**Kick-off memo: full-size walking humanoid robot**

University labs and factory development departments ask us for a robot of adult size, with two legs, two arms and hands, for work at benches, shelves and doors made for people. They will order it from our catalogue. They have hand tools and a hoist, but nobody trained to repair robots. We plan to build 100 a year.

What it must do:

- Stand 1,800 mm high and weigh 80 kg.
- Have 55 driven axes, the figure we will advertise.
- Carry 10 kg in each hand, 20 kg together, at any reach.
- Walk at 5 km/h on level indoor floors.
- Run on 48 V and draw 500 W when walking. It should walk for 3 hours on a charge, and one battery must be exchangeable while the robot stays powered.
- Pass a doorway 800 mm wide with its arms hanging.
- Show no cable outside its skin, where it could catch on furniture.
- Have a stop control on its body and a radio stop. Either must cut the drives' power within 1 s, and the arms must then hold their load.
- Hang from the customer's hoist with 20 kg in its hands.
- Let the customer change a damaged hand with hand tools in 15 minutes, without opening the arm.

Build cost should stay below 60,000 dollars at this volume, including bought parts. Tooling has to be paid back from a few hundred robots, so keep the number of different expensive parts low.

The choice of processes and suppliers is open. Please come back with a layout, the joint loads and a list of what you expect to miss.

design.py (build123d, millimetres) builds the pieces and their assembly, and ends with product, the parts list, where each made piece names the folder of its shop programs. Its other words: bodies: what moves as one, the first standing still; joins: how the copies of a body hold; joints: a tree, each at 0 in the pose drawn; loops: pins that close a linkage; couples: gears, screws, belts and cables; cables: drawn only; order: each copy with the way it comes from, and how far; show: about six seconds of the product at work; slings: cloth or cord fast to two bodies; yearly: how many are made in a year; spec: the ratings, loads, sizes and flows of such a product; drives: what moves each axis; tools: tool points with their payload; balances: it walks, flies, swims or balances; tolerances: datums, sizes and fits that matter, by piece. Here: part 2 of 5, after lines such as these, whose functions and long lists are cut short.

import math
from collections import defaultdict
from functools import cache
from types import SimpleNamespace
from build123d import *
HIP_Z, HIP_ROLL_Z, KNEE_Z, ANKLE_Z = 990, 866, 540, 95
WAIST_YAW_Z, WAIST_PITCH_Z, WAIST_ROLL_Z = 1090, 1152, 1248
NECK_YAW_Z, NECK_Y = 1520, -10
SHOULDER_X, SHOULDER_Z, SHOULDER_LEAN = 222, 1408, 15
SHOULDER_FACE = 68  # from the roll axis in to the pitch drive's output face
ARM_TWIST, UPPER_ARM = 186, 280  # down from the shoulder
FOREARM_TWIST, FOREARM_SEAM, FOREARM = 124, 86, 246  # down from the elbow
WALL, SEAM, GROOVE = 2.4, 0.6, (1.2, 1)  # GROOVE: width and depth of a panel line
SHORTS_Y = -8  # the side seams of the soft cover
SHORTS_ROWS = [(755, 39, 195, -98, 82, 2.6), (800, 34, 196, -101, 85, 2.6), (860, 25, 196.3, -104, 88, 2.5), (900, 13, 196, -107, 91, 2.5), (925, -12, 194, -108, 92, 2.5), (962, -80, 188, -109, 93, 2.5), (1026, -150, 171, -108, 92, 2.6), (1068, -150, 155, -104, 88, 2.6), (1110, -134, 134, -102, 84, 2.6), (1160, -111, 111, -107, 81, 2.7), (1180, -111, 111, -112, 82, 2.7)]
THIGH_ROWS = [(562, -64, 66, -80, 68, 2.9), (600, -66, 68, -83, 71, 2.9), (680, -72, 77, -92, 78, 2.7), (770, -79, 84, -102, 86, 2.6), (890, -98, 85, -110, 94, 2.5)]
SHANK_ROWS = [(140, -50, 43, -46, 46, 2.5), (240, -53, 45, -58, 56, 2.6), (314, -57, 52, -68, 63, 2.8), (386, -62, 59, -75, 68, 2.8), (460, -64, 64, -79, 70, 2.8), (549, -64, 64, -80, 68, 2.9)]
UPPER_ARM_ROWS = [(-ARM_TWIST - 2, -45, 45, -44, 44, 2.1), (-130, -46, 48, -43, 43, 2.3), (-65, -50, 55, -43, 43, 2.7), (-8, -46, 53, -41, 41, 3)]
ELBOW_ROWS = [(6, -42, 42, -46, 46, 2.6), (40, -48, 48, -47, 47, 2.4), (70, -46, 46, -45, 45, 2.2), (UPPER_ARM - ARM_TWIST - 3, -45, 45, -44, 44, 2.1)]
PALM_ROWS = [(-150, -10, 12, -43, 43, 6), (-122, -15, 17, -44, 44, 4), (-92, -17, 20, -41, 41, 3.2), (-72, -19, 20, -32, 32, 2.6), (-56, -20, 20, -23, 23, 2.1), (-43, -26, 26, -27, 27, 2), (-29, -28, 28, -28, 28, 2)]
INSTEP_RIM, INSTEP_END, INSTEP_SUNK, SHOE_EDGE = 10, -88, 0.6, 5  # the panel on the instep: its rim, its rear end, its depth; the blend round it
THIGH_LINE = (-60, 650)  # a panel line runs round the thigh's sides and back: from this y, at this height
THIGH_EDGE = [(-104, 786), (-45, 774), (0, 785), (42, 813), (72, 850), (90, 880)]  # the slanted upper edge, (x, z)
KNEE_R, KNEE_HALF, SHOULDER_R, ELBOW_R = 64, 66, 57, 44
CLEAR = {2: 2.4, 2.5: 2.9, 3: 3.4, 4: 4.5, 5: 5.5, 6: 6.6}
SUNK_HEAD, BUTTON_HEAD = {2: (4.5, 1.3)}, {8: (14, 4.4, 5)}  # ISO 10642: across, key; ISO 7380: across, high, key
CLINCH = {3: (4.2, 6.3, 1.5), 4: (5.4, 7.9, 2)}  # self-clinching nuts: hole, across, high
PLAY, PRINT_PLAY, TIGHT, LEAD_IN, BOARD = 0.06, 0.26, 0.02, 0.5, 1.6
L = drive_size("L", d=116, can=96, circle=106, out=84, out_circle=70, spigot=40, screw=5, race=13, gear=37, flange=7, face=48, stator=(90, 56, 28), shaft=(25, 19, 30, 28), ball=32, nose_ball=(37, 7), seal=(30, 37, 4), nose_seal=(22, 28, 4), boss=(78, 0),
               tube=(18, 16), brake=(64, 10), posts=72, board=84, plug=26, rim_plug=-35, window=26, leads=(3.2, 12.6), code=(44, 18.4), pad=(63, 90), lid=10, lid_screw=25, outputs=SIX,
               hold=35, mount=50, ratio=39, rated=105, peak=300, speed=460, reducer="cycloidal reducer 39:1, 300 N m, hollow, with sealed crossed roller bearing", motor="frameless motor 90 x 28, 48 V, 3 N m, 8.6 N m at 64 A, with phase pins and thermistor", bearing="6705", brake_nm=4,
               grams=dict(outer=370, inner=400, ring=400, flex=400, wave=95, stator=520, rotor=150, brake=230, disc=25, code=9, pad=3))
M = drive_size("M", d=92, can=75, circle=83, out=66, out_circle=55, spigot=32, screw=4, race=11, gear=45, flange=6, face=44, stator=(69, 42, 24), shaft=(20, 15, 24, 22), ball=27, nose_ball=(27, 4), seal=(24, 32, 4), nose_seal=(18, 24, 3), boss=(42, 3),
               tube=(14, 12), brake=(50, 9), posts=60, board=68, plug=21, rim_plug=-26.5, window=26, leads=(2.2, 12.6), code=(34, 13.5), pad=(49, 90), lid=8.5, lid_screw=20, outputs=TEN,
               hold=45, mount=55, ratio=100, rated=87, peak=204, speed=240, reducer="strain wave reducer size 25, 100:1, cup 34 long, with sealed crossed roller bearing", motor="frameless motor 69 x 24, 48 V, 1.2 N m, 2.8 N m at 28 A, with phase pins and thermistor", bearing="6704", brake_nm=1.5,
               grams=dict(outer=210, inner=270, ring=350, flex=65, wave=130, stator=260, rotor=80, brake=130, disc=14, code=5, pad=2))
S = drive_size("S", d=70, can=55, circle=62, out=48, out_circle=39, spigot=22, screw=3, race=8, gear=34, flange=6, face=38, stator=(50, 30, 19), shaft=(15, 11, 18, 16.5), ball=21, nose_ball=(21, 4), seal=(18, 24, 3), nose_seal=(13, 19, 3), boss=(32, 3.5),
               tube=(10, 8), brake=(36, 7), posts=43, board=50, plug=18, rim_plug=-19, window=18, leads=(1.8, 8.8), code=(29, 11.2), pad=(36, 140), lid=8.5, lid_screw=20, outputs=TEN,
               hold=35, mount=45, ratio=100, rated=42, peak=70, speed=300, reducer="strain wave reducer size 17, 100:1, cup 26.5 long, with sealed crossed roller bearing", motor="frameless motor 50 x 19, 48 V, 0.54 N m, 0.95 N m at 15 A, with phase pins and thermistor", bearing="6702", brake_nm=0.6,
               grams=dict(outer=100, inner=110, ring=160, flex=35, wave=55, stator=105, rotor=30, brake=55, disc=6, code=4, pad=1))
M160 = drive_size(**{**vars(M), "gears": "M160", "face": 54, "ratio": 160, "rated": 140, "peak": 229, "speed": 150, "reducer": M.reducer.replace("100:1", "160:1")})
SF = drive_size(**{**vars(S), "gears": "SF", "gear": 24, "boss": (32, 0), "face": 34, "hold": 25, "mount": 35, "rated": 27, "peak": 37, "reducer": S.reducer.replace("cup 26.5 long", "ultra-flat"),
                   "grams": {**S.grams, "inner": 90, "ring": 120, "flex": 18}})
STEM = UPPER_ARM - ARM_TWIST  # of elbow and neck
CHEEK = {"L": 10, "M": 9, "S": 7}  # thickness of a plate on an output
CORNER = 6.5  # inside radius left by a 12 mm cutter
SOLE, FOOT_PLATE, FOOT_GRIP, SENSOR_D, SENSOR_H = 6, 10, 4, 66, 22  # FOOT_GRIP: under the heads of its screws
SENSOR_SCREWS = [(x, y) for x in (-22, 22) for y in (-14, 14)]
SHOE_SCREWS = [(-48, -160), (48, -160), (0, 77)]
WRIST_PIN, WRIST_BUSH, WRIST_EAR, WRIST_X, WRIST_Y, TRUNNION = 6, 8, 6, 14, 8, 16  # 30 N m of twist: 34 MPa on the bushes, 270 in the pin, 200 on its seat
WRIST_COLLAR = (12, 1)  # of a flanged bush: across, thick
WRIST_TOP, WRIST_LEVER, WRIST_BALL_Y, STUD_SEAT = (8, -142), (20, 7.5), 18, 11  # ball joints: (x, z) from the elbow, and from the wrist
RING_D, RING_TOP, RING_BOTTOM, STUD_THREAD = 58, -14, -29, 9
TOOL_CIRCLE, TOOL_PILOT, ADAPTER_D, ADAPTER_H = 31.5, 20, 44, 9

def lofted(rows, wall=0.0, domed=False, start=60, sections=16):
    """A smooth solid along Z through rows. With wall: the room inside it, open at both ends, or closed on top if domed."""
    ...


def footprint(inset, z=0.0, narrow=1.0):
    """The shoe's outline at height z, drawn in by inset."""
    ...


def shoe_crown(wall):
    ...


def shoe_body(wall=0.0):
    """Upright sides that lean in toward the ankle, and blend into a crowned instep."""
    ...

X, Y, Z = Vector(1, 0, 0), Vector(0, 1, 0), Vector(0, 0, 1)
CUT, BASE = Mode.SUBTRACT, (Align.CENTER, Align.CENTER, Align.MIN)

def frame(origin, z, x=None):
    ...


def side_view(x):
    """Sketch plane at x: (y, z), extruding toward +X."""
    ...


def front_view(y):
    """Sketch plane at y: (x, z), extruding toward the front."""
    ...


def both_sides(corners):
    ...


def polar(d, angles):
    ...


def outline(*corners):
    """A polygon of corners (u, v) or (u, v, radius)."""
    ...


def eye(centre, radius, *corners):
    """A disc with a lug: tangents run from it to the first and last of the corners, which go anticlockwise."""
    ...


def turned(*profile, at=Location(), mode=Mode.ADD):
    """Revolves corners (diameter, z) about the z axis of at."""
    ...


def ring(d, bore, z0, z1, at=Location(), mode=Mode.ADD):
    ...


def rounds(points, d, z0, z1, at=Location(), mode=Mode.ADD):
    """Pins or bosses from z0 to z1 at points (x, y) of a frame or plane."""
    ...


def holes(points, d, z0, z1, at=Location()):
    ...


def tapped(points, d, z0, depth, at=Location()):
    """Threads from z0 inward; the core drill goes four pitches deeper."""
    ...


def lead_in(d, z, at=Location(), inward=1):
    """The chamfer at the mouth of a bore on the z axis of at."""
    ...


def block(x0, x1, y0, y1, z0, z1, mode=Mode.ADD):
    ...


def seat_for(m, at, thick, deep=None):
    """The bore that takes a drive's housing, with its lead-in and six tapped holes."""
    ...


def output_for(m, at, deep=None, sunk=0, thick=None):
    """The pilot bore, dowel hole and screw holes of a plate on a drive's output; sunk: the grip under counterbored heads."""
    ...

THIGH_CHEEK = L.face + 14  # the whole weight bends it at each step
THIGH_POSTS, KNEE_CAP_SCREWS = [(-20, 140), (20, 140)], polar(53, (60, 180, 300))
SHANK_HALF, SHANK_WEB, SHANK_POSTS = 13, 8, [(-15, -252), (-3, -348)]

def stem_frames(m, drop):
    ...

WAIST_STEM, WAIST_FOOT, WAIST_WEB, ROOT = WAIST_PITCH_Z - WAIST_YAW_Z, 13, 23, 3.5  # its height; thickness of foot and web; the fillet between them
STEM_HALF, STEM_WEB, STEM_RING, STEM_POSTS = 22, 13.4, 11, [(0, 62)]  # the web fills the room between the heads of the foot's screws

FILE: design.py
def make_waist_stem():
    """A foot on the waist yaw output, and on it the ring that holds the pitch drive. Roll bends the web, which thickens toward its filleted root."""
    m, (output, seat) = M160, stem_frames(M160, WAIST_STEM)
    r, half, top, x = m.d / 2, m.out / 2 + 2, WAIST_FOOT - WAIST_STEM, m.face - m.seat
    with BuildPart() as stem:
        extrude(side_view(0) * eye((0, 0), r, (-half, top), (-half, -WAIST_STEM), (half, -WAIST_STEM), (half, top)), half, both=True)
        extrude(front_view(0) * outline((-half, -WAIST_STEM), (half, -WAIST_STEM), (half, top), (x, top, ROOT), (x, r + 1), (x - 12, r + 1), (x - 12, 24, 20), (x - WAIST_WEB, -6, 20), (x - WAIST_WEB, top, ROOT), (-half, top)), r + 1, both=True, mode=Mode.INTERSECT)
        for s in (1, -1):  # the foot's corners
            for t in (1, -1):
                extrude(Plane.XY.offset(top) * outline((s * half, t * half), (s * (half - 11), t * half), (s * half, t * (half - 18))), -WAIST_FOOT, mode=CUT)
        output_for(m, output, deep=3, sunk=CHEEK["M"], thick=WAIST_STEM)
        seat_for(m, seat, 12, WAIST_WEB)
        holes([(0, 0)], 14, -WAIST_FOOT, 0, output)  # cable way
        with BuildSketch(side_view(0)):
            with Locations((0, top + 1)):
                RectangleRounded(19, 12, ROOT)
        extrude(amount=half, both=True, mode=CUT)
    return stem.part


def make_stem(m):
    """A foot on a twist drive's output, and on it the ring that holds the next drive crosswise."""
    output, seat = stem_frames(m, STEM)
    top, x, web = CHEEK["S"] - STEM, m.face - m.seat, STEM_WEB / 2
    back = x - STEM_RING if m is S else -web
    with BuildPart() as stem:
        extrude(side_view(web) * eye((0, 0), m.d / 2, (-STEM_HALF, -48, 20), (-STEM_HALF, top), (STEM_HALF, top), (STEM_HALF, -48, 20)), back - web)
        extrude(side_view(x) * eye((0, 0), m.d / 2 + 0.5, (m.d, 10), (m.d, m.d), (-m.d, m.d), (-m.d, 10)), STEM_WEB, mode=CUT)
        if back < -web:  # the ring stands over two of the foot's screws: grooves let them and their key pass
            block(back, -web, -m.d, m.d, top, -56, CUT)
            for y, _ in polar(m.out_circle, (30, 150)):
                extrude(side_view(-web) * outline(*[(y + u, z) for u, z in both_sides([(3.2, top), (3.2, -38), (2.3, -30), (2.3, m.d)])]), -STEM_RING, mode=CUT)
        ring(m.out, 0, -STEM, top)
        output_for(m, output, deep=3)
        seat_for(m, seat, x - back)
        holes([(0, 0)], 11, -CHEEK["S"] - ROOT, 0, output)  # cable way
        with BuildSketch(side_view(0)):
            with Locations((0, top + 5)):
                RectangleRounded(12, 10, ROOT)
        extrude(amount=m.out, both=True, mode=CUT)
        for s in (1, -1):
            tapped([(0, 0)], 3, 0, 7, frame((0, s * STEM_HALF, -STEM_POSTS[0][1]), Y * -s))
    return stem.part


SHOULDER_PITCH_OUT, SHOULDER_ROLL_OUT = frame((-SHOULDER_FACE, 0, 0), -X, -Y), frame((0, -M.face, 0), Y, -X)
SHOULDER_CAP_SCREWS, YOKE_HALF, YOKE_GRIP = polar(62, (45, 135, 225, 315)), 36, 5
YOKE_X, YOKE_Y = CHEEK["M"] - SHOULDER_FACE, M.face + CHEEK["M"]


def make_shoulder_yoke():
    """An angle from the shoulder pitch output round to the front of the roll drive, at full width through its filleted corner."""
    h, x = YOKE_HALF, -SHOULDER_FACE
    with BuildPart() as yoke:
        extrude(outline((x, M.face), (x, -YOKE_Y), (h, -YOKE_Y), (h, -M.face), (YOKE_X, -M.face, CORNER), (YOKE_X, M.face)), h, both=True)
        extrude(front_view(0) * eye((0, 0), h, (x, h), (x, -h)), YOKE_Y, both=True, mode=Mode.INTERSECT)
        for s in (1, -1):  # trimmed to lie inside the cover's bell
            extrude(side_view(x) * outline((-8, s * h), (10, s * h, 30), (M.face, s * 20), (M.face, s * (h + 1)), (-8, s * (h + 1))), CHEEK["M"], mode=CUT)
            extrude(side_view(x) * outline((-YOKE_Y, s * 24), (-M.face, s * h), (-YOKE_Y, s * h)), 20, mode=CUT)
        output_for(M, SHOULDER_PITCH_OUT, sunk=YOKE_GRIP, thick=CHEEK["M"])
        output_for(M, SHOULDER_ROLL_OUT)
        holes([(YOKE_X - 1, 0)], 8, 0, YOKE_Y, front_view(0))  # cable way
        holes(SHOULDER_CAP_SCREWS, 3, M.face, YOKE_Y, front_view(0))
        tapped([(0, -12), (0, 12)], 3, 0, 8, frame((YOKE_X - 4.5, M.face, 0), -Y, X))
    return yoke.part


SHOULDER_ROLL_SEAT, ARM_TWIST_SEAT = frame((0, -M.face, 0), Y, Z), frame((0, 0, -ARM_TWIST), Z, -Y)
ARM_HALF, ARM_POSTS = 35, [(0, -78), (0, -128)]


def make_upper_arm_frame():
    """The ring of the shoulder roll drive, and a cage below it for the twist drive."""
    z, y = S.seat - ARM_TWIST, M.seat - M.face
    with BuildPart() as arm:
        extrude(front_view(y + 12) * eye((0, 0), M.d / 2, (-ARM_HALF, -56), (ARM_HALF, -56)), 12)
        block(-ARM_HALF, ARM_HALF, y - 14, y + 12, z, -56)
        extrude(Plane.XY.offset(z) * outline(*[(u * ARM_HALF, v * ARM_HALF, 22 if v < 0 else 16) for u, v in ((1, 1), (-1, 1), (-1, -1), (1, -1))]), 10)
        seat_for(M, SHOULDER_ROLL_SEAT, 12)
        seat_for(S, ARM_TWIST_SEAT, 10, 44)
        extrude(front_view(0) * outline((-24, z + 10, CORNER), (24, z + 10, CORNER), (24, -64, CORNER), (-24, -64, CORNER)), y + 12, both=True, mode=CUT)
        holes(ARM_POSTS, 3, -ARM_HALF, ARM_HALF, side_view(0))
    return arm.part


ELBOW_OUT, FOREARM_TWIST_SEAT = frame((0, -S.face, 0), Y, -Z), frame((0, 0, -FOREARM_TWIST), Z, Y)
ELBOW_CAP_SCREWS, ELBOW_Y = polar(62, range(0, 360, 60)), S.face + CHEEK["S"]
ELBOW_RING, ELBOW_BACK_SCREWS = 41, [(x, -81) for x in (-10, 10)]  # the yoke's reach to front and back at the twist drive's seat


def make_elbow_yoke():
    """Hangs on the elbow output and holds the forearm twist drive; below the elbow its strap thickens to a saddle round the drive."""
    z, saddle = SF.seat - FOREARM_TWIST, -47
    with BuildPart() as yoke:
        extrude(front_view(-S.face) * eye((0, 0), 35, *both_sides([(-28, -44, 10), (-18, -56, 8), (-18, z + 10)])), CHEEK["S"])
        extrude(side_view(0) * outline((-ELBOW_Y, -60), (-ELBOW_RING, -76, 20), (-ELBOW_RING, z), (-ELBOW_Y, z)), 20, both=True, mode=CUT)
        extrude(front_view(-S.face) * outline(*both_sides([(18, z), (18, saddle - 5), (5, saddle)])), -15)
        for way in (1, -1):
            extrude(Plane.XY.offset(z) * eye((0, 0), S.d / 2, (-18 * way, -ELBOW_RING * way), (18 * way, -ELBOW_RING * way)), 17)
        output_for(S, ELBOW_OUT)
        seat_for(SF, FOREARM_TWIST_SEAT, 10, saddle - z)
        holes(ELBOW_CAP_SCREWS, 3, S.face, ELBOW_Y, front_view(0))
        holes([(0, -52)], 7, 0, ELBOW_Y, front_view(0))  # cable way
        tapped(ELBOW_BACK_SCREWS, 3, -ELBOW_RING, 7, front_view(0))
    return yoke.part


FOREARM_OUT, FOREARM_POSTS = frame((0, 0, -FOREARM_TWIST), Z, -X), [(0, -146), (0, -185)]
SPINE, SPINE_HALF, WRIST_FORK = (-20, -2), 6, 36  # its edges in x; the fork's height over the wrist
WRIST_DRIVER, WRIST_DRIVER_SCREWS = (-14, -176), [(-22, 0), (22, 0)]  # (x, z), one on each face of the spine


def make_forearm_frame():
    """A spine beside the two wrist actuators, ending in the wrist fork."""
    top, wide, (x0, x1), crown = -FOREARM_TWIST - CHEEK["S"], WRIST_Y + WRIST_EAR, SPINE, WRIST_FORK - FOREARM
    with BuildPart() as spine:
        ring(S.out, 0, top, -FOREARM_TWIST)
        extrude(front_view(0) * outline((x0, top + 1), (x0, crown + 4, 12), (-10, crown - 13), (x1, crown - 13), (x1, -153, CORNER), (16, -148, 5), (16, top, ROOT), (22, top), (22, top + 1)), SPINE_HALF, both=True)
        extrude(front_view(0) * eye((0, -FOREARM), 7.5, (x1, crown), (-14, crown)), wide, both=True)
        extrude(side_view(0) * outline(*both_sides([(WRIST_Y + 1.2, -FOREARM - 8), (WRIST_Y, -FOREARM - 6.8), (WRIST_Y, 23 - FOREARM, ROOT)])), 20, both=True, mode=CUT)
        rounds([WRIST_TOP], 10, -STUD_SEAT, STUD_SEAT, front_view(0))
        output_for(S, FOREARM_OUT)
        extrude(front_view(0) * outline((-7, top), (-7, top - 10, ROOT), (2.5, top - 10, ROOT), (2.5, top)), SPINE_HALF, both=True, mode=CUT)  # cable way
        holes([WRIST_TOP], 5, -STUD_SEAT, STUD_SEAT, front_view(0))
        holes(upright([WRIST_DRIVER], WRIST_DRIVER_SCREWS), 3, -SPINE_HALF, SPINE_HALF, front_view(0))
        holes([(0, -FOREARM)], WRIST_BUSH, -wide, wide, front_view(0))
        tapped(FOREARM_POSTS, 3, x0, 7, side_view(0))
    return spine.part


TOOL_SCREWS, HAND_CABLE = polar(TOOL_CIRCLE, (45, 135, 225, 315)), 21
HAND_DOWEL, HAND_LOCKS = (0, 13.5), [frame((0, 0, RING_BOTTOM + 5), out) for out in (X, -X, -Y)]  # three screws in the ring's rim free the hand


def make_wrist_flange():
    """The bright ring over the hand, with the ears of the wrist cross and the actuators' lever."""
    far = WRIST_X + WRIST_EAR
    with BuildPart() as flange:
        ring(RING_D, 0, RING_BOTTOM, RING_TOP)
        extrude(side_view(-far) * eye((0, 0), 7, *both_sides([(-7, RING_TOP + 1, ROOT), (-STUD_SEAT, RING_TOP + 1), (-STUD_SEAT, RING_TOP)])), WRIST_EAR)
        extrude(front_view(0) * eye(WRIST_LEVER, WRIST_EAR, (WRIST_X, RING_TOP), (far + WRIST_EAR, RING_TOP)), STUD_SEAT, both=True)
        holes([(0, 0)], WRIST_BUSH, -far, RING_D, side_view(0))
        holes([WRIST_LEVER], 5, -STUD_SEAT, STUD_SEAT, front_view(0))
        holes([(0, 0)], ADAPTER_D, RING_BOTTOM, RING_BOTTOM + ADAPTER_H + 0.3)
        lead_in(ADAPTER_D, RING_BOTTOM)
        holes([HAND_DOWEL], 3 + TIGHT, RING_BOTTOM, RING_TOP)
        for at in HAND_LOCKS:
            holes([(0, 0)], 4.2, 0, RING_D, at)
            holes([(0, 0)], 7.5, RING_D / 2 - 4, RING_D, at)
        holes([(0, HAND_CABLE)], 7, RING_BOTTOM, RING_TOP)
    return flange.part


def make_hand_adapter():
    top = RING_BOTTOM + ADAPTER_H
    with BuildPart() as adapter:
        ring(ADAPTER_D - PLAY, TOOL_PILOT, RING_BOTTOM, top)
        lead_in(TOOL_PILOT, RING_BOTTOM)
        holes(TOOL_SCREWS, CLEAR[5], RING_BOTTOM, top)
        holes(TOOL_SCREWS, 9, top - 5, top)
        holes([HAND_DOWEL], 3 - TIGHT, RING_BOTTOM, top)
        for at in HAND_LOCKS:
            holes([(0, 0)], 4, 0, RING_D, at)
        with BuildSketch(Plane.XY.offset(top)):  # cable way
            SlotCenterPoint((0, HAND_CABLE + 3), (0, HAND_CABLE), 7)
        extrude(amount=-ADAPTER_H, mode=CUT)
    return adapter.part


def make_wrist_bush():
    """Its collar stops it in the ear, and takes the thrust of the cross."""
    d, bore, (collar, thick) = WRIST_BUSH + 2 * TIGHT, WRIST_PIN + 0.04, WRIST_COLLAR
    with BuildPart() as bush:
        turned((bore, -thick), (collar, -thick), (collar, 0), (d, 0), (d, WRIST_EAR - 0.6), (d - 0.6, WRIST_EAR), (bore, WRIST_EAR))
    return bush.part


# ---------------------------------------------------------------- torso and head frames; heights count from the floor
CHEST_Y, BAY_Y, BAY_SHEET, BAY_BEND = -M160.face, 50, 3, 4
SHOULDER = Pos(SHOULDER_X, 0, SHOULDER_Z) * Rot(0, SHOULDER_LEAN, 0)  # X along the left pitch axis
MOUNT_X, MOUNT_THICK, MOUNT_SCREWS, MOUNT_TURN = -SHOULDER_FACE - M.seat, 16, [(6, -11), (6, 11)], 12  # screws: (behind the seat, up); the drive's screws straddle the lifting eye
MOUNT_DOWELS, MOUNT_DOWEL, DOWEL_SEAT = [(MOUNT_THICK / 2, up) for up in (-24, 24)], 6, 9  # two in each edge set the lean; the roll drive's peak torque shears each with 2.1 kN
BAY_DOWEL_HOLE = MOUNT_DOWEL + 0.1  # room for the scatter of the bent sheet's drill jig
COLLAR_SCREWS = polar(104, (60, 120, 240, 300))
NECK_TOP, NECK_THICK, NECK_D = NECK_YAW_Z - SF.seat, 10, 101
NECK_SCREWS = [(x, NECK_TOP - NECK_THICK / 2) for x in (-42, 42)]
STRUTS, STRUT_D = [(-99, 1290), (99, 1290)], 12
BATTERY, BATTERY_X, BATTERY_Z = (82, 92, 244), 48, 1208
BATTERY_SCREWS = [(-24, BATTERY[2] + 7), (24, BATTERY[2] + 7)]
PACK_SCREWS, BACK_SCREWS = [(0, 1290), (0, 1466)], [(x, z) for x in (-100, 100) for z in (1312, 1378)]
PANEL_POSTS, SIDE_POSTS, BAND_POSTS = [(-60, 1280), (60, 1280), (-40, 1424), (40, 1424)], [(98, 1305), (98, 1372)], [(-88, 1192), (88, 1192)]
COMPUTER_Z, COMPUTER_SCREWS, FAN_SCREWS = 1358, [(x, z) for x in (-46, 46) for z in (-42, 42)], [(x, z) for x in (-25, 25) for z in (-25, 25)]
CONTROLLER_SCREWS, CONTACTOR_SCREWS, RESISTOR_SCREWS = [(-46, 0), (46, 0)], [(-27, 0), (27, 0)], [(-40, 0), (40, 0)]
CONTACTORS, RESISTOR = both_sides([(20, 1420)]), (-72, 1340)  # (x, z); their lugs stand upright
DOCK, DOCK_Z, DOCK_SCREWS, BLADE, BLADES = (36, 16, 10), 1400, [(-13, 0), (13, 0)], 8, (-12, -4, 0, 4, 12)  # wide, high, deep; a pack drops onto the blades
CONTACTOR_GRIP, DOCK_GRIP = 3.5, 7.5  # their screws end 0.5 inside the bay's wall
EYE_SEAT, EYE_THREAD = 56, 8
LIFTING_EYE = SHOULDER * Pos(MOUNT_X - MOUNT_THICK / 2, 0, EYE_SEAT)
POWER_BOARD, POWER_THICK, POWER_WINDOW, POWER_Z, STANDOFF = (170, 90), 2, (146, 72), 1346, 40
POWER_SCREWS = both_sides([(80, -22), (80, 22), (32, -41), (32, 41)])
PACK_STUDS, LEG_STUDS, CONTACTOR_STUDS = [(41, 26), (56, 26)], [(34, -29), (34, -10)], [(0, 26), (0, 9)]  # on the power board: plus and minus; out and back


def on_shoulder(inward, up):
    """(x, z) of a point so far behind the left shoulder drive's seat, and so far above its axis."""
    p = (SHOULDER * Pos(MOUNT_X - inward, 0, up)).position
    return p.X, p.Z


SHOULDER_SCREWS, SHOULDER_DOWELS = (both_sides([on_shoulder(*p) for p in points]) for points in (MOUNT_SCREWS, MOUNT_DOWELS))
TORSO_EDGE = [(107, 1384), (*on_shoulder(0.5, -48), CORNER), (*on_shoulder(0.5, 33), 3), (*on_shoulder(14, 42), 8), (70, NECK_TOP)]


def upright(centres, lugs):
    return [(x, z + lug) for x, z in centres for lug, _ in lugs]


PLATE_THREADS = [(x, COMPUTER_Z + z) for x, z in CONTROLLER_SCREWS + COMPUTER_SCREWS] + upright([RESISTOR], RESISTOR_SCREWS)


def make_chest_plate():
    """Stands on the waist roll output and carries shoulders, neck, electronics and the front shells."""
    with BuildPart() as plate:
        with BuildSketch(front_view(CHEST_Y)):
            add(outline(*both_sides([(50, 1212, 20), (84, 1182, 5), (97, 1190, 5), (88, 1240, 20), (107, 1280, 20), *TORSO_EDGE])))
            add(outline(*both_sides([(38, 1292, 9), (38, 1412, 9)])), mode=CUT)
            add(outline(*both_sides([(72, 1434, 9), (80, 1474, 9)])), mode=CUT)
        extrude(amount=CHEEK["M"])
        output_for(M, frame((0, CHEST_Y, WAIST_ROLL_Z), Y, Z))
        face = front_view(CHEST_Y)
        holes(SHOULDER_SCREWS + STRUTS + PANEL_POSTS, CLEAR[5], 0, CHEEK["M"], face)
        holes(SHOULDER_DOWELS, MOUNT_DOWEL + TIGHT, 0, CHEEK["M"], face)
        holes(NECK_SCREWS, CLEAR[4], 0, CHEEK["M"], face)
        holes(both_sides(SIDE_POSTS) + BAND_POSTS, CLEAR[3], 0, CHEEK["M"], face)
        holes(PLATE_THREADS, 3, 0, CHEEK["M"], face)
    return plate.part


def make_shoulder_mount():
    """The bulkhead that holds a shoulder pitch drive: z is the depth behind its seat, x points to the back."""
    with BuildPart() as mount:
        half = [(BAY_Y, 30, 4), (28, 52, 10), (12, EYE_SEAT, 10), (-12, EYE_SEAT, 10), (-28, 52, 10), (CHEST_Y, 30, 4)]
        extrude(outline(*half, *[(x, -y, r) for x, y, r in half[::-1]]), MOUNT_THICK)
        seat_for(M, Pos(0, 0, -M.seat) * Rot(0, 0, MOUNT_TURN), MOUNT_THICK)
        holes(COLLAR_SCREWS, 3, 0, MOUNT_THICK)
        holes([(0, MOUNT_THICK / 2)], EYE_THREAD, -EYE_SEAT, EYE_SEAT, front_view(0))  # at both ends, so that it serves either side
        for x, inward in ((CHEST_Y, X), (BAY_Y, -X)):
            edge = frame((x, 0, 0), inward, Z)
            holes(MOUNT_SCREWS, 5, 0, 22, edge)
            holes(MOUNT_DOWELS, MOUNT_DOWEL - TIGHT, 0, DOWEL_SEAT, edge)
            holes(MOUNT_DOWELS, MOUNT_DOWEL - 0.2, 0, DOWEL_SEAT + 1, edge)
    return mount.part


def make_lifting_eye():
    with BuildPart() as bolt:
        turned((0, -13), (EYE_THREAD, -13), (EYE_THREAD, 0), (20, 0), (20, 7), (12, 11), (0, 11))
        with Locations(Pos(0, 0, 22) * Rot(90, 0, 0)):
            Torus(14, 4)
    return bolt.part


def make_neck_mount():
    with BuildPart() as mount:
        block(-53, 53, CHEST_Y - NECK_Y, BAY_Y - NECK_Y, -NECK_THICK, 0)
        seat_for(SF, frame((0, 0, SF.seat), -Z, -Y), NECK_THICK)
        with BuildSketch():
            with Locations((0, 44)):
                SlotOverall(60, 14)
        extrude(amount=-NECK_THICK, mode=CUT)
        for y, inward in ((CHEST_Y, Y), (BAY_Y, -Y)):
            tapped([(x, 0) for x, _ in NECK_SCREWS], 4, 0, 11, frame((0, y - NECK_Y, -NECK_THICK / 2), inward, X))
    return mount.part


def make_strut():
    half = (BAY_Y - CHEST_Y) / 2
    with BuildPart() as strut:
        ring(STRUT_D, 0, -half, half)
        for turn in (0, 180):
            tapped([(0, 0)], 5, -half, 12, Rot(turn, 0, 0))
    return strut.part


BAY_HALF, BAY_FLOOR, PEG, PEG_Y = 89, 88, 16, 60  # a peg under each pack drops into the shelf
BAY_THREADS = BACK_SCREWS + upright(CONTACTORS, CONTACTOR_SCREWS) + [(x, POWER_Z + z) for x, z in POWER_SCREWS] + both_sides([(BATTERY_X + x, DOCK_Z) for x, _ in DOCK_SCREWS])
BAY_NUTS = {3: PACK_SCREWS, 4: [(s * BATTERY_X + x, BATTERY_Z + z) for s in (1, -1) for x, z in BATTERY_SCREWS]}  # steel threads for what is undone at each change of packs


def bay_wall():
    """The upright wall of the battery bay above its bend, as (x, z)."""
    low = BATTERY_Z + BAY_BEND
    with BuildSketch() as wall:
        add(outline(*both_sides([(BAY_HALF, low), (BAY_HALF, 1240), (107, 1275, 10), *TORSO_EDGE])))
        for points, d in ((SHOULDER_SCREWS + STRUTS, CLEAR[5]), (SHOULDER_DOWELS, BAY_DOWEL_HOLE), (NECK_SCREWS, CLEAR[4]),
                          (PANEL_POSTS, 10), (BAY_THREADS, 3), *[(points, CLINCH[d][0]) for d, points in BAY_NUTS.items()]):  # a key reaches the chest panel's screws through the wall
            with Locations(points):
                Circle(d / 2, mode=CUT)
        with Locations((0, WAIST_ROLL_Z + 4)):
            RectangleRounded(92, 44, 10, mode=CUT)
        with Locations((0, POWER_Z)):  # with the packs out, a hand reaches every plug and fuse
            RectangleRounded(*POWER_WINDOW, 8, mode=CUT)
        with Locations(both_sides([(BATTERY_X, DOCK_Z - 10)])):  # the docks' leads slip in from the window
            SlotOverall(34, 14, rotation=90, mode=CUT)
    return wall.sketch


def make_battery_bay():
    """Closes the torso frame at the back; its shelf carries both packs."""
    y, z = BAY_Y + BAY_SHEET + BAY_BEND, BATTERY_Z + BAY_BEND
    with BuildPart() as bay:
        extrude(front_view(BAY_Y) * bay_wall(), -BAY_SHEET)
        with BuildSketch(side_view(0)):
            with Locations((y, z)):
                Circle(BAY_BEND + BAY_SHEET)
                Circle(BAY_BEND, mode=CUT)
                Rectangle(20, 20, align=Align.MAX, mode=Mode.INTERSECT)
        extrude(amount=BAY_HALF, both=True)
        block(-BAY_HALF, BAY_HALF, y, BAY_Y + BAY_FLOOR, BATTERY_Z - BAY_SHEET, BATTERY_Z)
        holes(both_sides([(BATTERY_X, BAY_Y + BAY_SHEET + PEG_Y)]), PEG + 1, BATTERY_Z - BAY_SHEET, BATTERY_Z)
    return bay.part


def make_battery():
    wide, deep, high = BATTERY
    with BuildPart() as pack:
        with BuildSketch():
            RectangleRounded(wide, deep, 12, align=(Align.CENTER, Align.MIN))
        extrude(amount=high)
        chamfer(pack.edges().group_by(Axis.Z)[0], BAY_BEND)
        block(-29, 29, 0, 5, high, high + 13)
        rounds([(0, PEG_Y)], PEG, -BAY_SHEET, 0)
        holes(BATTERY_SCREWS, CLEAR[4], -5, 0, front_view(0))
        roof = DOCK_Z + DOCK[1] / 2 - BATTERY_Z
        block(-DOCK[0] / 2 - 1, DOCK[0] / 2 + 1, 0, DOCK[2] + 1, roof - DOCK[1] - BLADE - 2, roof + 0.5, CUT)
        for x in BLADES:  # its contacts lie behind slots, out of a finger's reach
            block(x - 0.8, x + 0.8, 1.5, DOCK[2] - 0.5, roof, roof + BLADE + 1, CUT)
    return pack.part


def make_battery_dock():
    wide, high, deep = DOCK
    with BuildPart() as dock:
        Box(wide, high, deep, align=BASE)
        for x in BLADES:
            block(x - 0.75, x + 0.75, high / 2, high / 2 + BLADE, 2, deep - 1)
        holes(DOCK_SCREWS, CLEAR[3], 0, deep)
        holes(DOCK_SCREWS, 6, DOCK_GRIP, deep)
    return dock.part


def make_boxed_unit(size, lugs, grip=3):
    """A bought unit on two screw lugs, standing on z = 0."""
    with BuildPart() as unit:
        with BuildSketch():
            RectangleRounded(*size[:2], 3)
        extrude(amount=size[2])
        with BuildSketch():
            SlotCenterPoint((0, 0), lugs[1], 9)
        extrude(amount=grip)
        holes(lugs, CLEAR[3], 0, grip)
    return unit.part


def make_computer():
    with BuildPart() as computer:
        block(-52, 52, -50, 50, 0, 38)
        for x in (-39, -32, -16, -8, 0, 8, 16, 32, 39):  # heat sink
            block(x - 2.5, x + 2.5, -50, 50, 22, 38, CUT)
        holes(COMPUTER_SCREWS, CLEAR[3], 0, 38)
        holes(FAN_SCREWS, 3, 30, 38)
    return computer.part


def make_fan(size, thick, fixing, flange):
    """flange: the grip under its screws' heads."""
    with BuildPart() as fan:
        with BuildSketch():
            RectangleRounded(size, size, 4)
            Circle(size / 2 - 2, mode=CUT)
            Circle(0.22 * size)
            with PolarLocations(size / 3, 7):
                Rectangle(0.3 * size, 0.11 * size)
        extrude(amount=thick)
        holes(fixing, CLEAR[3], 0, thick)
        holes(fixing, 6, flange, thick + 1)
    return fan.part


def make_board(size, fixing, hole):
    with BuildPart() as board:
        with BuildSketch():
            RectangleRounded(*size, 3)
        extrude(amount=BOARD)
        holes(fixing, hole, 0, BOARD)
    return board.part


def make_power_board():
    """Its upper corners pass under the shoulder mounts."""
    x, y = (size / 2 for size in POWER_BOARD)
    with BuildPart() as board:
        extrude(outline(*both_sides([(x, -y, 3), (x, y - 9, 3), (x - 18, y, 3)])), POWER_THICK)
        holes(POWER_SCREWS, 3.2, 0, POWER_THICK)
    return board.part


def make_led_strip():
    with BuildPart() as strip:
        Box(84, 8, 2, align=BASE)
    return strip.part


CAMERA, CAMERA_SCREWS = (90, 25, 25), [(-22.5, 0), (22.5, 0)]


def make_depth_camera():
    with BuildPart() as camera:  # looks along +Z
        with BuildSketch():
            SlotOverall(*CAMERA[:2])
        extrude(amount=CAMERA[2])
        with BuildSketch(Plane.XY.offset(CAMERA[2])):
            SlotOverall(CAMERA[0] - 5, CAMERA[1] - 5)
        extrude(amount=-1, mode=CUT)
        holes([(x, 0) for x in (-32, -12, 18, 32)], 10, CAMERA[2] - 2.5, CAMERA[2])
        holes(CAMERA_SCREWS, 3, 0, 6)
    return camera.part


HEAD_OUT, HEAD_WALL, HEAD_CAMERA_Z, HEAD_POSTS = frame((SF.face, 0, 0), -X, Z), (14, 22), 70, [(x, z) for x in (-14, 14) for z in (50, 90)]
HEAD_GRIP = 4  # the heads are sunk, so that the neck sleeve slides over them
HEAD_TOP, HUB, HUB_Z, HUB_SCREWS = 112, (40, 24, 14), 100, [(-25, 0), (25, 0)]  # the hub that gathers the head's four cameras


def make_head_frame():
    """An angle on the neck pitch output that carries the head camera, the cameras' hub and the head shell."""
    front, back = HEAD_WALL
    with BuildPart() as head:
        extrude(side_view(SF.face) * eye((0, 0), S.out / 2, (back, 44), (back, HEAD_TOP), (front, HEAD_TOP), (front, 50, CORNER), (-12, 50, 6)), CHEEK["S"])
        block(-30, SF.face, front, back, 44, HEAD_TOP)
        output_for(S, HEAD_OUT, sunk=HEAD_GRIP, thick=CHEEK["S"])
        holes(HEAD_POSTS + [(x, HUB_Z) for x, _ in HUB_SCREWS], 3, -back, -front, front_view(0))
        holes([(x, HEAD_CAMERA_Z) for x, _ in CAMERA_SCREWS], CLEAR[3], -back, -front, front_view(0))
        holes([(0, HEAD_CAMERA_Z)], 22, -back, -front, front_view(0))  # cable way
    return head.part


# ---------------------------------------------------------------- wrist actuators: z runs from the upper ball to the lower
ACTUATOR_D, ACTUATOR_ROD, ACTUATOR_SHUT, STROKE = 28, 8, 84, 38  # ACTUATOR_SHUT: from ball to ball; 27 of the rod stay in the case at full stroke


def make_actuator_case():
    """A frameless motor of 25, brake, encoder and thrust bearings sit round the long nut of an inverted roller screw; the nose guides the rod."""
    nose, bore = ACTUATOR_SHUT - 8, ACTUATOR_ROD + PLAY
    with BuildPart() as case:
        rounds([(0, 0)], 13, -1.8, 1.8, front_view(0))
        turned((0, 5.5), (3.4, 5.5), (3.4, 6.6), (16, 8), (ACTUATOR_D, 12), (ACTUATOR_D, nose - 13), (14, nose - 10), (13, nose), (bore, nose), (bore, 10), (0, 10))
        Sphere(4.53, rotation=(90, 0, 0), mode=CUT)
    return case.part


def make_actuator_rod():
    with BuildPart() as rod:
        rounds([(0, 0)], 13, -1.8, 1.8, front_view(0))
        turned((0, -5.5), (3.4, -5.5), (3.4, -6.6), (ACTUATOR_ROD, -9), (ACTUATOR_ROD, 11 - ACTUATOR_SHUT), (0, 11 - ACTUATOR_SHUT))
        Sphere(4.53, rotation=(90, 0, 0), mode=CUT)
    return rod.part


def make_ball_stud():
    seat = WRIST_BALL_Y - STUD_SEAT
    with BuildPart() as stud:
        Sphere(4.5)
        turned((0, -3), (5, -3), (5, -4.5), (6.4, 1.5 - seat), (10, 1.5 - seat), (10, -seat), (5, -seat), (5, -seat - STUD_THREAD), (0, -seat - STUD_THREAD))
    return stud.part

# ================================================================ hands. A finger piece has its joint on the Y axis, points to -Z and closes toward -X
PHALANX, FINGER_END, FINGERTIP, THUMB_BASE = 42, 51, 22, 43
FINGER_HALF, FINGER_BACK, FINGER_FRONT, KNUCKLE = 10, 10.5, -9.5, 11.1  # KNUCKLE: from a joint back to the end of the piece before it
MOTOR_X, MOTOR_Y, MOTOR_TAIL, MOTOR_HEAD, FLEX = 7, 6, 27, 8.5, 0.2  # MOTOR_HEAD: radius round the worm wheel
FINGER_PIN, FINGER_SEAT, FINGER_HUB = 5, 4.92, 9  # the pin is square: it slides through the hub, and is pressed only into its seat in the nylon fork
SERVO_SCREW = frame((FINGER_FRONT, 0, 18), -X)  # the head of the screw that holds a servo
KNUCKLES = {"index": (1, -31.5, -146), "middle": (1, -10.5, -160), "ring": (1, 10.5, -155), "little": (1, 31.5, -146)}
THUMB = frame((-31, -26, -86), X, Y)  # the first thumb motor stands square to the palm
HAND_BOARD, HAND_BOARD_Z, HAND_SCREWS, PALM_SPLIT = (42, 36), -95, [(0, -14), (0, 14)], 9


def square_hole(side, z0, z1, at=Location()):
    add(at * Solid.make_box(side, side, z1 - z0, Plane((-side / 2, -side / 2, z0))), mode=CUT)


def make_finger_motor():
    with BuildPart() as motor:
        rounds([(0, 0)], 2 * MOTOR_HEAD, -MOTOR_Y, MOTOR_Y, front_view(0))
        block(-MOTOR_X, MOTOR_X, -MOTOR_Y, MOTOR_Y, 0, MOTOR_TAIL)
        holes([(0, 0)], FINGER_HUB + PLAY, -MOTOR_Y, MOTOR_Y, front_view(0))
        holes([(0, 0)], 2, -6.6, 0, SERVO_SCREW)
    return motor.part


def make_finger_hub():
    with BuildPart() as hub:
        ring(FINGER_HUB, 0, -MOTOR_Y, MOTOR_Y)
        square_hole(FINGER_PIN + TIGHT, -MOTOR_Y, MOTOR_Y)
    return hub.part


def make_finger_pin():
    with BuildPart() as pin:
        Box(FINGER_PIN, FINGER_PIN, 2 * FINGER_HALF)
        chamfer(pin.edges().filter_by(Plane.XY), 0.3)
    return pin.part


def motor_pocket(at, reach):
    """The seat of a finger motor and its screw, with a channel for the flat lead along its back and a chamber for the lead's loop behind it."""
    y, head = MOTOR_Y + PRINT_PLAY / 2, SUNK_HEAD[2][0]
    add(at * Solid.make_box(2 * MOTOR_X + PRINT_PLAY, 2 * y, MOTOR_TAIL + 2.5, Plane((-MOTOR_X, -y, 0))), mode=CUT)
    add(at * Solid.make_box(2.4, 4, reach, Plane((MOTOR_X - 0.6, -2, 0))), mode=CUT)
    add(at * Solid.make_box(2 * MOTOR_X, 4, reach, Plane((-MOTOR_X, -2, 0))), mode=CUT)
    turned((0, -3), (CLEAR[2], -3), (CLEAR[2], (CLEAR[2] - head) / 2), (head + 0.4, 0.2), (head + 0.4, 12), (0, 12), at=at * SERVO_SCREW, mode=CUT)


def finger_blank(*corners):
    """A finger piece from its side outline, with the fork for the motor before it."""
    blank = extrude(front_view(0) * eye((0, 0), MOTOR_HEAD + 0.7, *corners), FINGER_HALF, both=True, mode=Mode.PRIVATE).solid()
    add(blank.fillet(3, [e for e in blank.edges() if abs(e.center().Y) > FINGER_HALF - 0.01]))
    block(-12, 12, -MOTOR_Y - 0.25, MOTOR_Y + 0.25, -MOTOR_HEAD - 1, 12, CUT)
    square_hole(FINGER_SEAT, -FINGER_HALF, FINGER_HALF, front_view(0))


def make_phalanx():
    end = KNUCKLE - PHALANX
    with BuildPart() as phalanx:
        finger_blank((FINGER_FRONT, -8, 30), (FINGER_FRONT, end - 9, 4), (FINGER_BACK, end - 9, 4), (FINGER_BACK, -7, 30))
        block(-12, 12, -12, 12, end - 10, end, CUT)
        motor_pocket(Pos(0, 0, -PHALANX), PHALANX)
    return phalanx.part


def make_fingertip(length):
    with BuildPart() as tip:
        finger_blank((FINGER_FRONT, -4, 30), (FINGER_FRONT, -length, 3.5), (5.5, -length, 8), (FINGER_BACK, -length / 2.5, 20))
        holes([(0, 7.8 - length)], 8.2, FINGER_FRONT, FINGER_FRONT + 1, side_view(0))  # seat of the pad
    return tip.part


def make_thumb_base():
    """Turns about Z on the first thumb motor, and holds the second."""
    with BuildPart() as base:
        with BuildSketch(Plane.XY.offset(KNUCKLE - THUMB_BASE)):
            with Locations((1.5, 0)):
                RectangleRounded(22, 2 * FINGER_HALF, 7)
        extrude(amount=THUMB_BASE - KNUCKLE + FINGER_HALF)
        fillet(base.edges().group_by(Axis.Z)[-1], 3)
        extrude(outline((-12, -12), (4, -12), (MOTOR_HEAD + 1, -4), (MOTOR_HEAD + 1, 4), (4, 12), (-12, 12)), MOTOR_Y + 0.25, both=True, mode=CUT)
        square_hole(FINGER_SEAT, MOTOR_TAIL - THUMB_BASE, FINGER_HALF)  # open into the pocket, so that the pin can be driven out
        motor_pocket(Pos(0, 0, -THUMB_BASE), THUMB_BASE)
    return base.part


def palm_window(grow):
    return outline(*both_sides([(36 + grow, -115 - grow, 5), (33 + grow, -90, 10), (21 + grow, -72 + grow, 5)]))


def palm_skin():
    """The outside of palm and cover; the sections lie close for the sake of the tight waist under the wrist ring."""
    return lofted(PALM_ROWS, start=180, sections=32)


def make_palm():
    posts = [(y, HAND_BOARD_Z + z) for y, z in HAND_SCREWS]
    with BuildPart() as palm:
        add(palm_skin())
        rounds([(0, 0)], TOOL_PILOT - 0.2, RING_BOTTOM - 1, RING_BOTTOM + 4)
        chamfer(palm.edges().group_by(Axis.Z)[-1], 1)
        holes(TOOL_SCREWS, 6, RING_BOTTOM - 9.5, RING_TOP)
        holes([(0, 0)], 10, -76, RING_TOP)  # cable way
        block(-3, 3, -24, 24, RING_BOTTOM - 13, RING_TOP, CUT)
        with BuildSketch(Plane(THUMB).offset(KNUCKLE + 2)):  # ball of the thumb
            RectangleRounded(22, 18, 4)
        extrude(amount=10)
        extrude(side_view(-6) * palm_window(0), 30, mode=CUT)
        extrude(side_view(PALM_SPLIT) * palm_window(2.2), 20, mode=CUT)
        rounds(posts, 6, -7, 0, side_view(0))
        holes(posts, 1.8, -9, 0, side_view(0))
        for x, y, z in KNUCKLES.values():
            block(-20, 20, y - (20 if y < -30 else 10.5), y + (20 if y > 30 else 10.5), -160, z + KNUCKLE, CUT)
            motor_pocket(Pos(x, y, z), -112 - z)
        motor_pocket(THUMB, MOTOR_TAIL + 2)
    return palm.part


def make_hand_cover():
    posts = [(y, HAND_BOARD_Z + z) for y, z in HAND_SCREWS]
    with BuildPart() as cover:
        add(palm_skin())
        extrude(side_view(PALM_SPLIT) * palm_window(2), 20, mode=Mode.INTERSECT)
        extrude(side_view(PALM_SPLIT) * palm_window(-7), 4.5, mode=CUT)
        rounds(posts, 6, BOARD, 14, side_view(0))
        rounds(posts, 8, PALM_SPLIT, 14, side_view(0))
        holes(posts, 2.6, 0, 30, side_view(0))
        holes(posts, 4.8, 11, 30, side_view(0))
    return cover.part


# ================================================================ shells, cut from the skin and painted: the bulkiest are moulded, the others laser-sintered
BOSS, SEAM_GRIP, POST_GRIP = 8.6, 3, 3


def prism(plane, sketch, half=400):
    return extrude(plane * sketch, half, both=True, mode=Mode.PRIVATE).solid()


def disc(plane, radius, z0, z1, centre=(0, 0), edge=0.0):
    """A cylinder on a plane; edge rounds its rim at z0."""
    body = Solid.make_cylinder(radius, abs(z1 - z0), Plane((*centre, min(z0, z1))))
    return plane * (body.fillet(edge, body.edges().group_by(Axis.Z)[0 if z0 < z1 else -1]) if edge else body)


def slab(x0, x1, y0, y1, z0, z1):
    return Solid.make_box(x1 - x0, y1 - y0, z1 - z0, Plane((x0, y0, z0)))


def limb_shell(skin, room, seams, posts, post_x, openings=()):
    """A limb's shell before it is parted at x = 0. Screws from the inner side close it at seams (y, z); posts (y, z) stand on the frame at post_x."""
    out = math.copysign(1, post_x)
    with BuildPart() as hollow:
        add(room)
        with BuildSketch(side_view(10)):
            with Locations([(y + math.copysign(8, y), z) for y, z in seams]):
                SlotCenterToCenter(16, BOSS)
        extrude(amount=-80, mode=CUT)
        holes(posts, BOSS, *sorted((post_x, out * 120)), side_view(0))
    with BuildPart() as shell:
        add(skin)
        add([hollow.part, *openings], mode=CUT)
        holes(seams, 6, -120, -SEAM_GRIP, side_view(0))
        holes(seams, 3.3, -SEAM_GRIP, 0, side_view(0))
        holes(seams, 2.3, 0, 8, side_view(0))
        holes(posts, 6, *sorted((post_x + out * POST_GRIP, out * 120)), side_view(0))
        holes(posts, CLEAR[3], *sorted((post_x, post_x + out * POST_GRIP)), side_view(0))
    return shell.part


def make_half(shell, side):
    with BuildPart() as half:
        add(shell)
        block(*sorted((0, side * 300)), -300, 300, -1000, 1000, Mode.INTERSECT)
    return half.part


# ---------------------------------------------------------------- mouldings
DRAFT, PIN_DRAFT = 1, 0.6  # degrees
RIB, SCREW_BOSS, PILOT = 1.2, 5.8, 2.2  # across, at their narrow ends


def slope(degrees):
    return math.tan(math.radians(degrees))


def cones(plane, points, d, z0, z1):
    """Bosses or core pins: d across at z0, wider toward z1."""
    long = abs(z1 - z0)
    return [plane * Solid.make_cone(d / 2, d / 2 + long * slope(PIN_DRAFT), long, Plane((*p, z0), z_dir=Z * (z1 - z0))) for p in points]


def rib(plane, a, b, z0, z1):
    """A rib between two points, with its tip at z0."""
    a, b = Vector(a), Vector(b)
    across = Z.cross(b - a).normalized()
    ends = [(Z * z, across * (RIB / 2 + abs(z - z0) * slope(PIN_DRAFT))) for z in (z0, z1)]
    return plane * Solid.make_loft([Wire.make_polygon([a + up - half, b + up - half, b + up + half, a + up + half]) for up, half in ends], ruled=True)


def make_moulding(form):
    """form: its skin, the room inside it, the bosses that stand in that room, bores from outside and pilot holes from inside."""
    with BuildPart() as moulding:
        add(form.skin)
        add(form.room.cut(*form.bosses), mode=CUT)
        add(form.bores + form.pilots, mode=CUT)
    return moulding.part


# ---------------------------------------------------------------- legs
THIGH_SEAMS, SHANK_SEAMS = [(-90, 735), (-73, 572), (70, 740), (40, 662)], [(-73, 522), (-71, 383), (-51, 245), (58, 345)]
KNEE_FOLD, INSERT_Z, INSERT_X, INSERT, INSERT_EYE = 135, 605, 27, (37, 23), 10
KNEE_CAP_SEAT = THIGH_CHEEK + 2  # under the heads of its screws, which end flush


def behind_knee(up, wall):
    """What thigh (up = 1) or calf gives up so that the knee can fold, seen from the side."""
    lean = slope(90 - KNEE_FOLD / 2)
    y = -1 - wall * math.hypot(1, lean)
    return outline((y - 30 * lean, KNEE_Z - 30 * up), (y + 300 * lean, KNEE_Z + 300 * up), (200, KNEE_Z - 30 * up))


def knee_window(side, play=0.0):
    with BuildPart() as window:
        with BuildSketch(front_view(-40)):
            with Locations((side * INSERT_X, INSERT_Z)):
                RectangleRounded(INSERT[0] - play, INSERT[1] - play, 4)
        extrude(amount=60)
    return window.part


def thigh_body(wall):
    return lofted(THIGH_ROWS, wall) - prism(side_view(0), behind_knee(1, wall))


@cache
def thigh_shell():
    skin, room = thigh_body(0), thigh_body(WALL)
    with BuildPart() as above:
        with BuildSketch(front_view(0)):
            with BuildLine():
                Spline(*THIGH_EDGE)
                Polyline(THIGH_EDGE[-1], (THIGH_EDGE[-1][0], 900), (THIGH_EDGE[0][0], 900), THIGH_EDGE[0])
            make_face()
        extrude(amount=200, both=True)
    y, z = THIGH_LINE
    skin -= slab(-200, 200, y, 200, z, z + GROOVE[0]) - thigh_body(GROOVE[1])
    return limb_shell(skin, room, THIGH_SEAMS, [(y, KNEE_Z + z) for y, z in THIGH_POSTS], THIGH_CHEEK, [above.part, disc(side_view(0), KNEE_R + 1, -100, 100, (0, KNEE_Z)), knee_window(1), knee_window(-1)])


def make_knee_insert(side):
    with BuildPart() as insert:
        add(knee_window(side, PRINT_PLAY))
        add(lofted(THIGH_ROWS), mode=Mode.INTERSECT)
        add(lofted(THIGH_ROWS, WALL), mode=CUT)
        for x in (-INSERT[0] / 5, INSERT[0] / 5):
            add(disc(front_view(0), INSERT_EYE / 2, 40, 100, (side * INSERT_X + x, INSERT_Z)) - lofted(THIGH_ROWS, GROOVE[1]), mode=CUT)
    return insert.part


def shank_form(side):
    """The outer (side = 1) or inner half of the shank's shell."""
    at, end, low = Plane.YZ, L.face - SEAM if side > 0 else KNEE_HALF + 1, SHANK_ROWS[0][0] + 0.1

    def opening(sketch):
        return Solid.extrude_taper((at * sketch).face(), X * (100 * side), -DRAFT)

    def barrel(radius, x0, x1, draft):
        return Solid.make_cone(radius, radius - (x1 - x0) * slope(draft), x1 - x0, Plane((side * x0, 0, KNEE_Z), x_dir=Z, z_dir=X * side))

    def body(wall):
        knee, top = barrel(KNEE_R - wall, 0, end + side * wall, DRAFT), SHANK_ROWS[-1][0] - 0.2
        with BuildPart() as half:
            add(lofted(SHANK_ROWS, wall))
            block(*sorted((0, side * 100)), -300, 300, 0, 1000, Mode.INTERSECT)
            add([opening(behind_knee(-1, wall)), opening(outline((-100, top), (100, top), (100, top + 40), (-100, top + 40)))], mode=CUT)
            add(knee if side > 0 else knee.fillet(5 - wall, knee.edges().group_by(Axis.X)[0]))
            add(opening(outline((90, 338), (27, 290, 40), (19.5, low), (-90, low), (-90, 100), (90, 100))), mode=CUT)  # hem, and the window for the rods
            if side > 0:
                add(barrel(KNEE_R + 1, end, 100, -DRAFT), mode=CUT)  # the knee cap turns here
        return half.part

    form = SimpleNamespace(skin=body(0), room=body(WALL), bores=[], pilots=[], bosses=[rib(at, (y, z), (y + math.copysign(16, y), z), side, side * 70) for y, z in SHANK_SEAMS])
    if side > 0:
        form.bosses += cones(at, SHANK_SEAMS, SCREW_BOSS, 0, 70)
        form.pilots += cones(at, SHANK_SEAMS, PILOT, 8, 0)
    else:
        for points, x in ((SHANK_SEAMS, 0), ([(y, KNEE_Z + z) for y, z in SHANK_POSTS], -SHANK_HALF)):
            form.bosses += cones(at, points, BOSS, x, -80)
            form.bores += cones(at, points, 6, x - POST_GRIP, -80) + cones(at, points, CLEAR[3], x, x - POST_GRIP)
    return form


def make_knee_cap():
    with BuildPart() as cap:
        add(disc(side_view(0), KNEE_R, KNEE_HALF + 1, L.face + SEAM, edge=5))
        add(disc(side_view(0), KNEE_R - WALL, KNEE_HALF + 1 - WALL, L.face, edge=5 - WALL), mode=CUT)
        block(L.face, THIGH_CHEEK + 1, -38, 38, 30, 70, CUT)
        rounds(KNEE_CAP_SCREWS, BOSS, THIGH_CHEEK, KNEE_HALF, side_view(0))
        holes(KNEE_CAP_SCREWS, CLEAR[3], 0, 100, side_view(0))
        holes(KNEE_CAP_SCREWS, 6, KNEE_CAP_SEAT, 100, side_view(0))
    return cap.part


def shoe_form():
    top, at = SOLE + FOOT_PLATE, Plane.XY
    collar = prism(side_view(0), outline((-110, 170), (-80, 106, 14), (0, 119, 40), (36, 115, 40), (52, 119, 4), (60, 106, 6), (110, 106), (110, 170)))  # the rods lean back over its low heel
    ribs = [rib(at, (x, y), (1.4 * x, y) if x else (0, y + 16), top + 1, 150) for x, y in SHOE_SCREWS]  # they tie the bosses to the wall
    instep = Solid.extrude(Face(footprint(INSTEP_RIM, 2 * top)), Z * 120) & slab(-100, 100, -300, INSTEP_END, 0, 200)
    sunk = [instep - shoe_crown(INSTEP_SUNK), (instep & slab(-GROOVE[0] / 2, GROOVE[0] / 2, -208, INSTEP_END - 1, 0, 200)) - shoe_crown(GROOVE[1])]
    return SimpleNamespace(skin=shoe_body() - collar - sunk[0] - sunk[1], room=shoe_body(WALL) & slab(-100, 100, -300, 100, SOLE, 200), bosses=cones(at, SHOE_SCREWS, SCREW_BOSS, top, 150) + ribs,
                           bores=cones(at, SHOE_SCREWS[-1:], 4.6, 58, 130), pilots=cones(at, SHOE_SCREWS, PILOT, top + 10, top))


def make_sole():
    with BuildPart() as sole:
        extrude(Face(footprint(0.5)), SOLE, dir=Z)
        holes(SHOE_SCREWS + SENSOR_SCREWS, 9, 0, SOLE)
    return sole.part


def shorts_body(wall=0.0):
    return lofted(SHORTS_ROWS, wall)


CLOTH, SLEEVE_Z, TRUNK_Z = 1.5, (760, HIP_Z), (HIP_Z, 1177)
PAD_Z, PAD_HALF, PAD = HIP_Z + 36, 40, 12


def make_cloth_panel(back, heights):
    """A panel of the soft cover: stretch knit, shaped over a form and sewn. Those of the trunk run from side to side."""
    with BuildPart() as panel:
        add(shorts_body())
        block(0, 300, *sorted((SHORTS_Y, 300 * back)), *heights, Mode.INTERSECT)
        add(shorts_body(CLOTH), mode=CUT)
        if heights == TRUNK_Z:
            mirror(about=Plane.YZ)
    return panel.part


def make_pelvis_pad(back):
    """Foam that fills the soft cover out, and to which the cover is fastened."""
    root, edge, crest = (51.5, 105.2, 106) if back < 0 else (51.5, 89.2, 90)
    with BuildPart() as pad:
        with BuildSketch():
            with BuildLine():
                ThreePointArc((PAD_HALF, back * edge), (0, back * crest), (-PAD_HALF, back * edge))
                Polyline((-PAD_HALF, back * edge), (-PAD_HALF, back * root), (PAD_HALF, back * root), (PAD_HALF, back * edge))
            make_face()
        extrude(amount=PAD, dir=Z)
    return pad.part


# ---------------------------------------------------------------- arms
ARM_SEAMS, ELBOW_SEAMS, FOREARM_SEAMS = [(-36, -88), (36, -88)], [(-37.5, 76), (37.5, 76)], [(-37, -146), (37, -146)]
FOREARM_LINE, FOREARM_VENT = -120, (10, -93)  # a panel line round the forearm; (x, z) of the small hole under its seam
BELL_R, SHOULDER_CAP, ELBOW_CAP, COLLAR_R, COLLAR_TOP = 62, (42, 61), (39, 52), 49, -47  # caps: (radius, from the middle)
CAP_RIM, CAP_DRUM = (51, 49), (51, 64)  # the step round the front shoulder cap; the rear one has a drum over the drive's lid
ELBOW_FOLD = 110  # here the closed shells of upper arm and forearm meet


def shoulder_barrel(wall):
    half = M.face - SEAM + wall
    with BuildPart() as barrel:
        with BuildSketch():
            with BuildLine():
                ThreePointArc((SHOULDER_R - 6.5 - wall, -half), (SHOULDER_R - wall, 0), (SHOULDER_R - 6.5 - wall, half))
                Polyline((SHOULDER_R - 6.5 - wall, half), (0, half), (0, -half), (SHOULDER_R - 6.5 - wall, -half))
            make_face()
        revolve(axis=Axis.Y)
    return Rot(0, -90, 0) * barrel.part.solid()


@cache
def upper_arm_shell():
    skin, room = (lofted(UPPER_ARM_ROWS, w) + shoulder_barrel(w) for w in (0, WALL))
    return limb_shell(skin, room, ARM_SEAMS, ARM_POSTS, -ARM_HALF)


def elbow_body(wall):
    """The lower half of the upper arm: flat where the caps sweep, hollowed in the crook."""
    half, (radius, _) = S.face - SEAM - wall, ELBOW_CAP
    with BuildPart() as body:
        add(lofted(ELBOW_ROWS, wall))
        add(disc(front_view(0), ELBOW_R - wall, -half, half))
        sweep = eye((0, 0), radius + 1 + wall, (-80, 66 + wall), (-80, -40), (80, -40), (80, -2 + wall))
        extrude(front_view(-half) * sweep, 30, mode=CUT)
        extrude(front_view(half) * sweep, -30, mode=CUT)
        for s in (1, -1):  # a facet leads down to each cap
            add(prism(side_view(0), outline((s * (half + 2), 36), (s * (half + 10), 76), (s * 60, 76), (s * 60, 36))), mode=CUT)
        add(prism(front_view(0), outline((-53 + wall, 2), (-26 + 1.4 * wall, 57, 6 + wall), (-31.5 + wall, 68 + wall, 6 + wall), (-60, 77 + wall), (-60, 2))), mode=CUT)  # crook
    return body.part


@cache
def elbow_shell():
    return limb_shell(elbow_body(0), elbow_body(WALL), ELBOW_SEAMS, STEM_POSTS, STEM_HALF, [disc(front_view(0), S.d / 2 + 1, -60, 60)])


def cheeks(sketch, inner, outer, edge):
    """The two rounded cheeks of a fork cover."""
    cheek = extrude(front_view(-inner) * sketch, outer - inner, mode=Mode.PRIVATE).solid()
    cheek = cheek.fillet(edge, cheek.edges().group_by(Axis.Y)[0])
    return [cheek, cheek.mirror(Plane.XZ)]
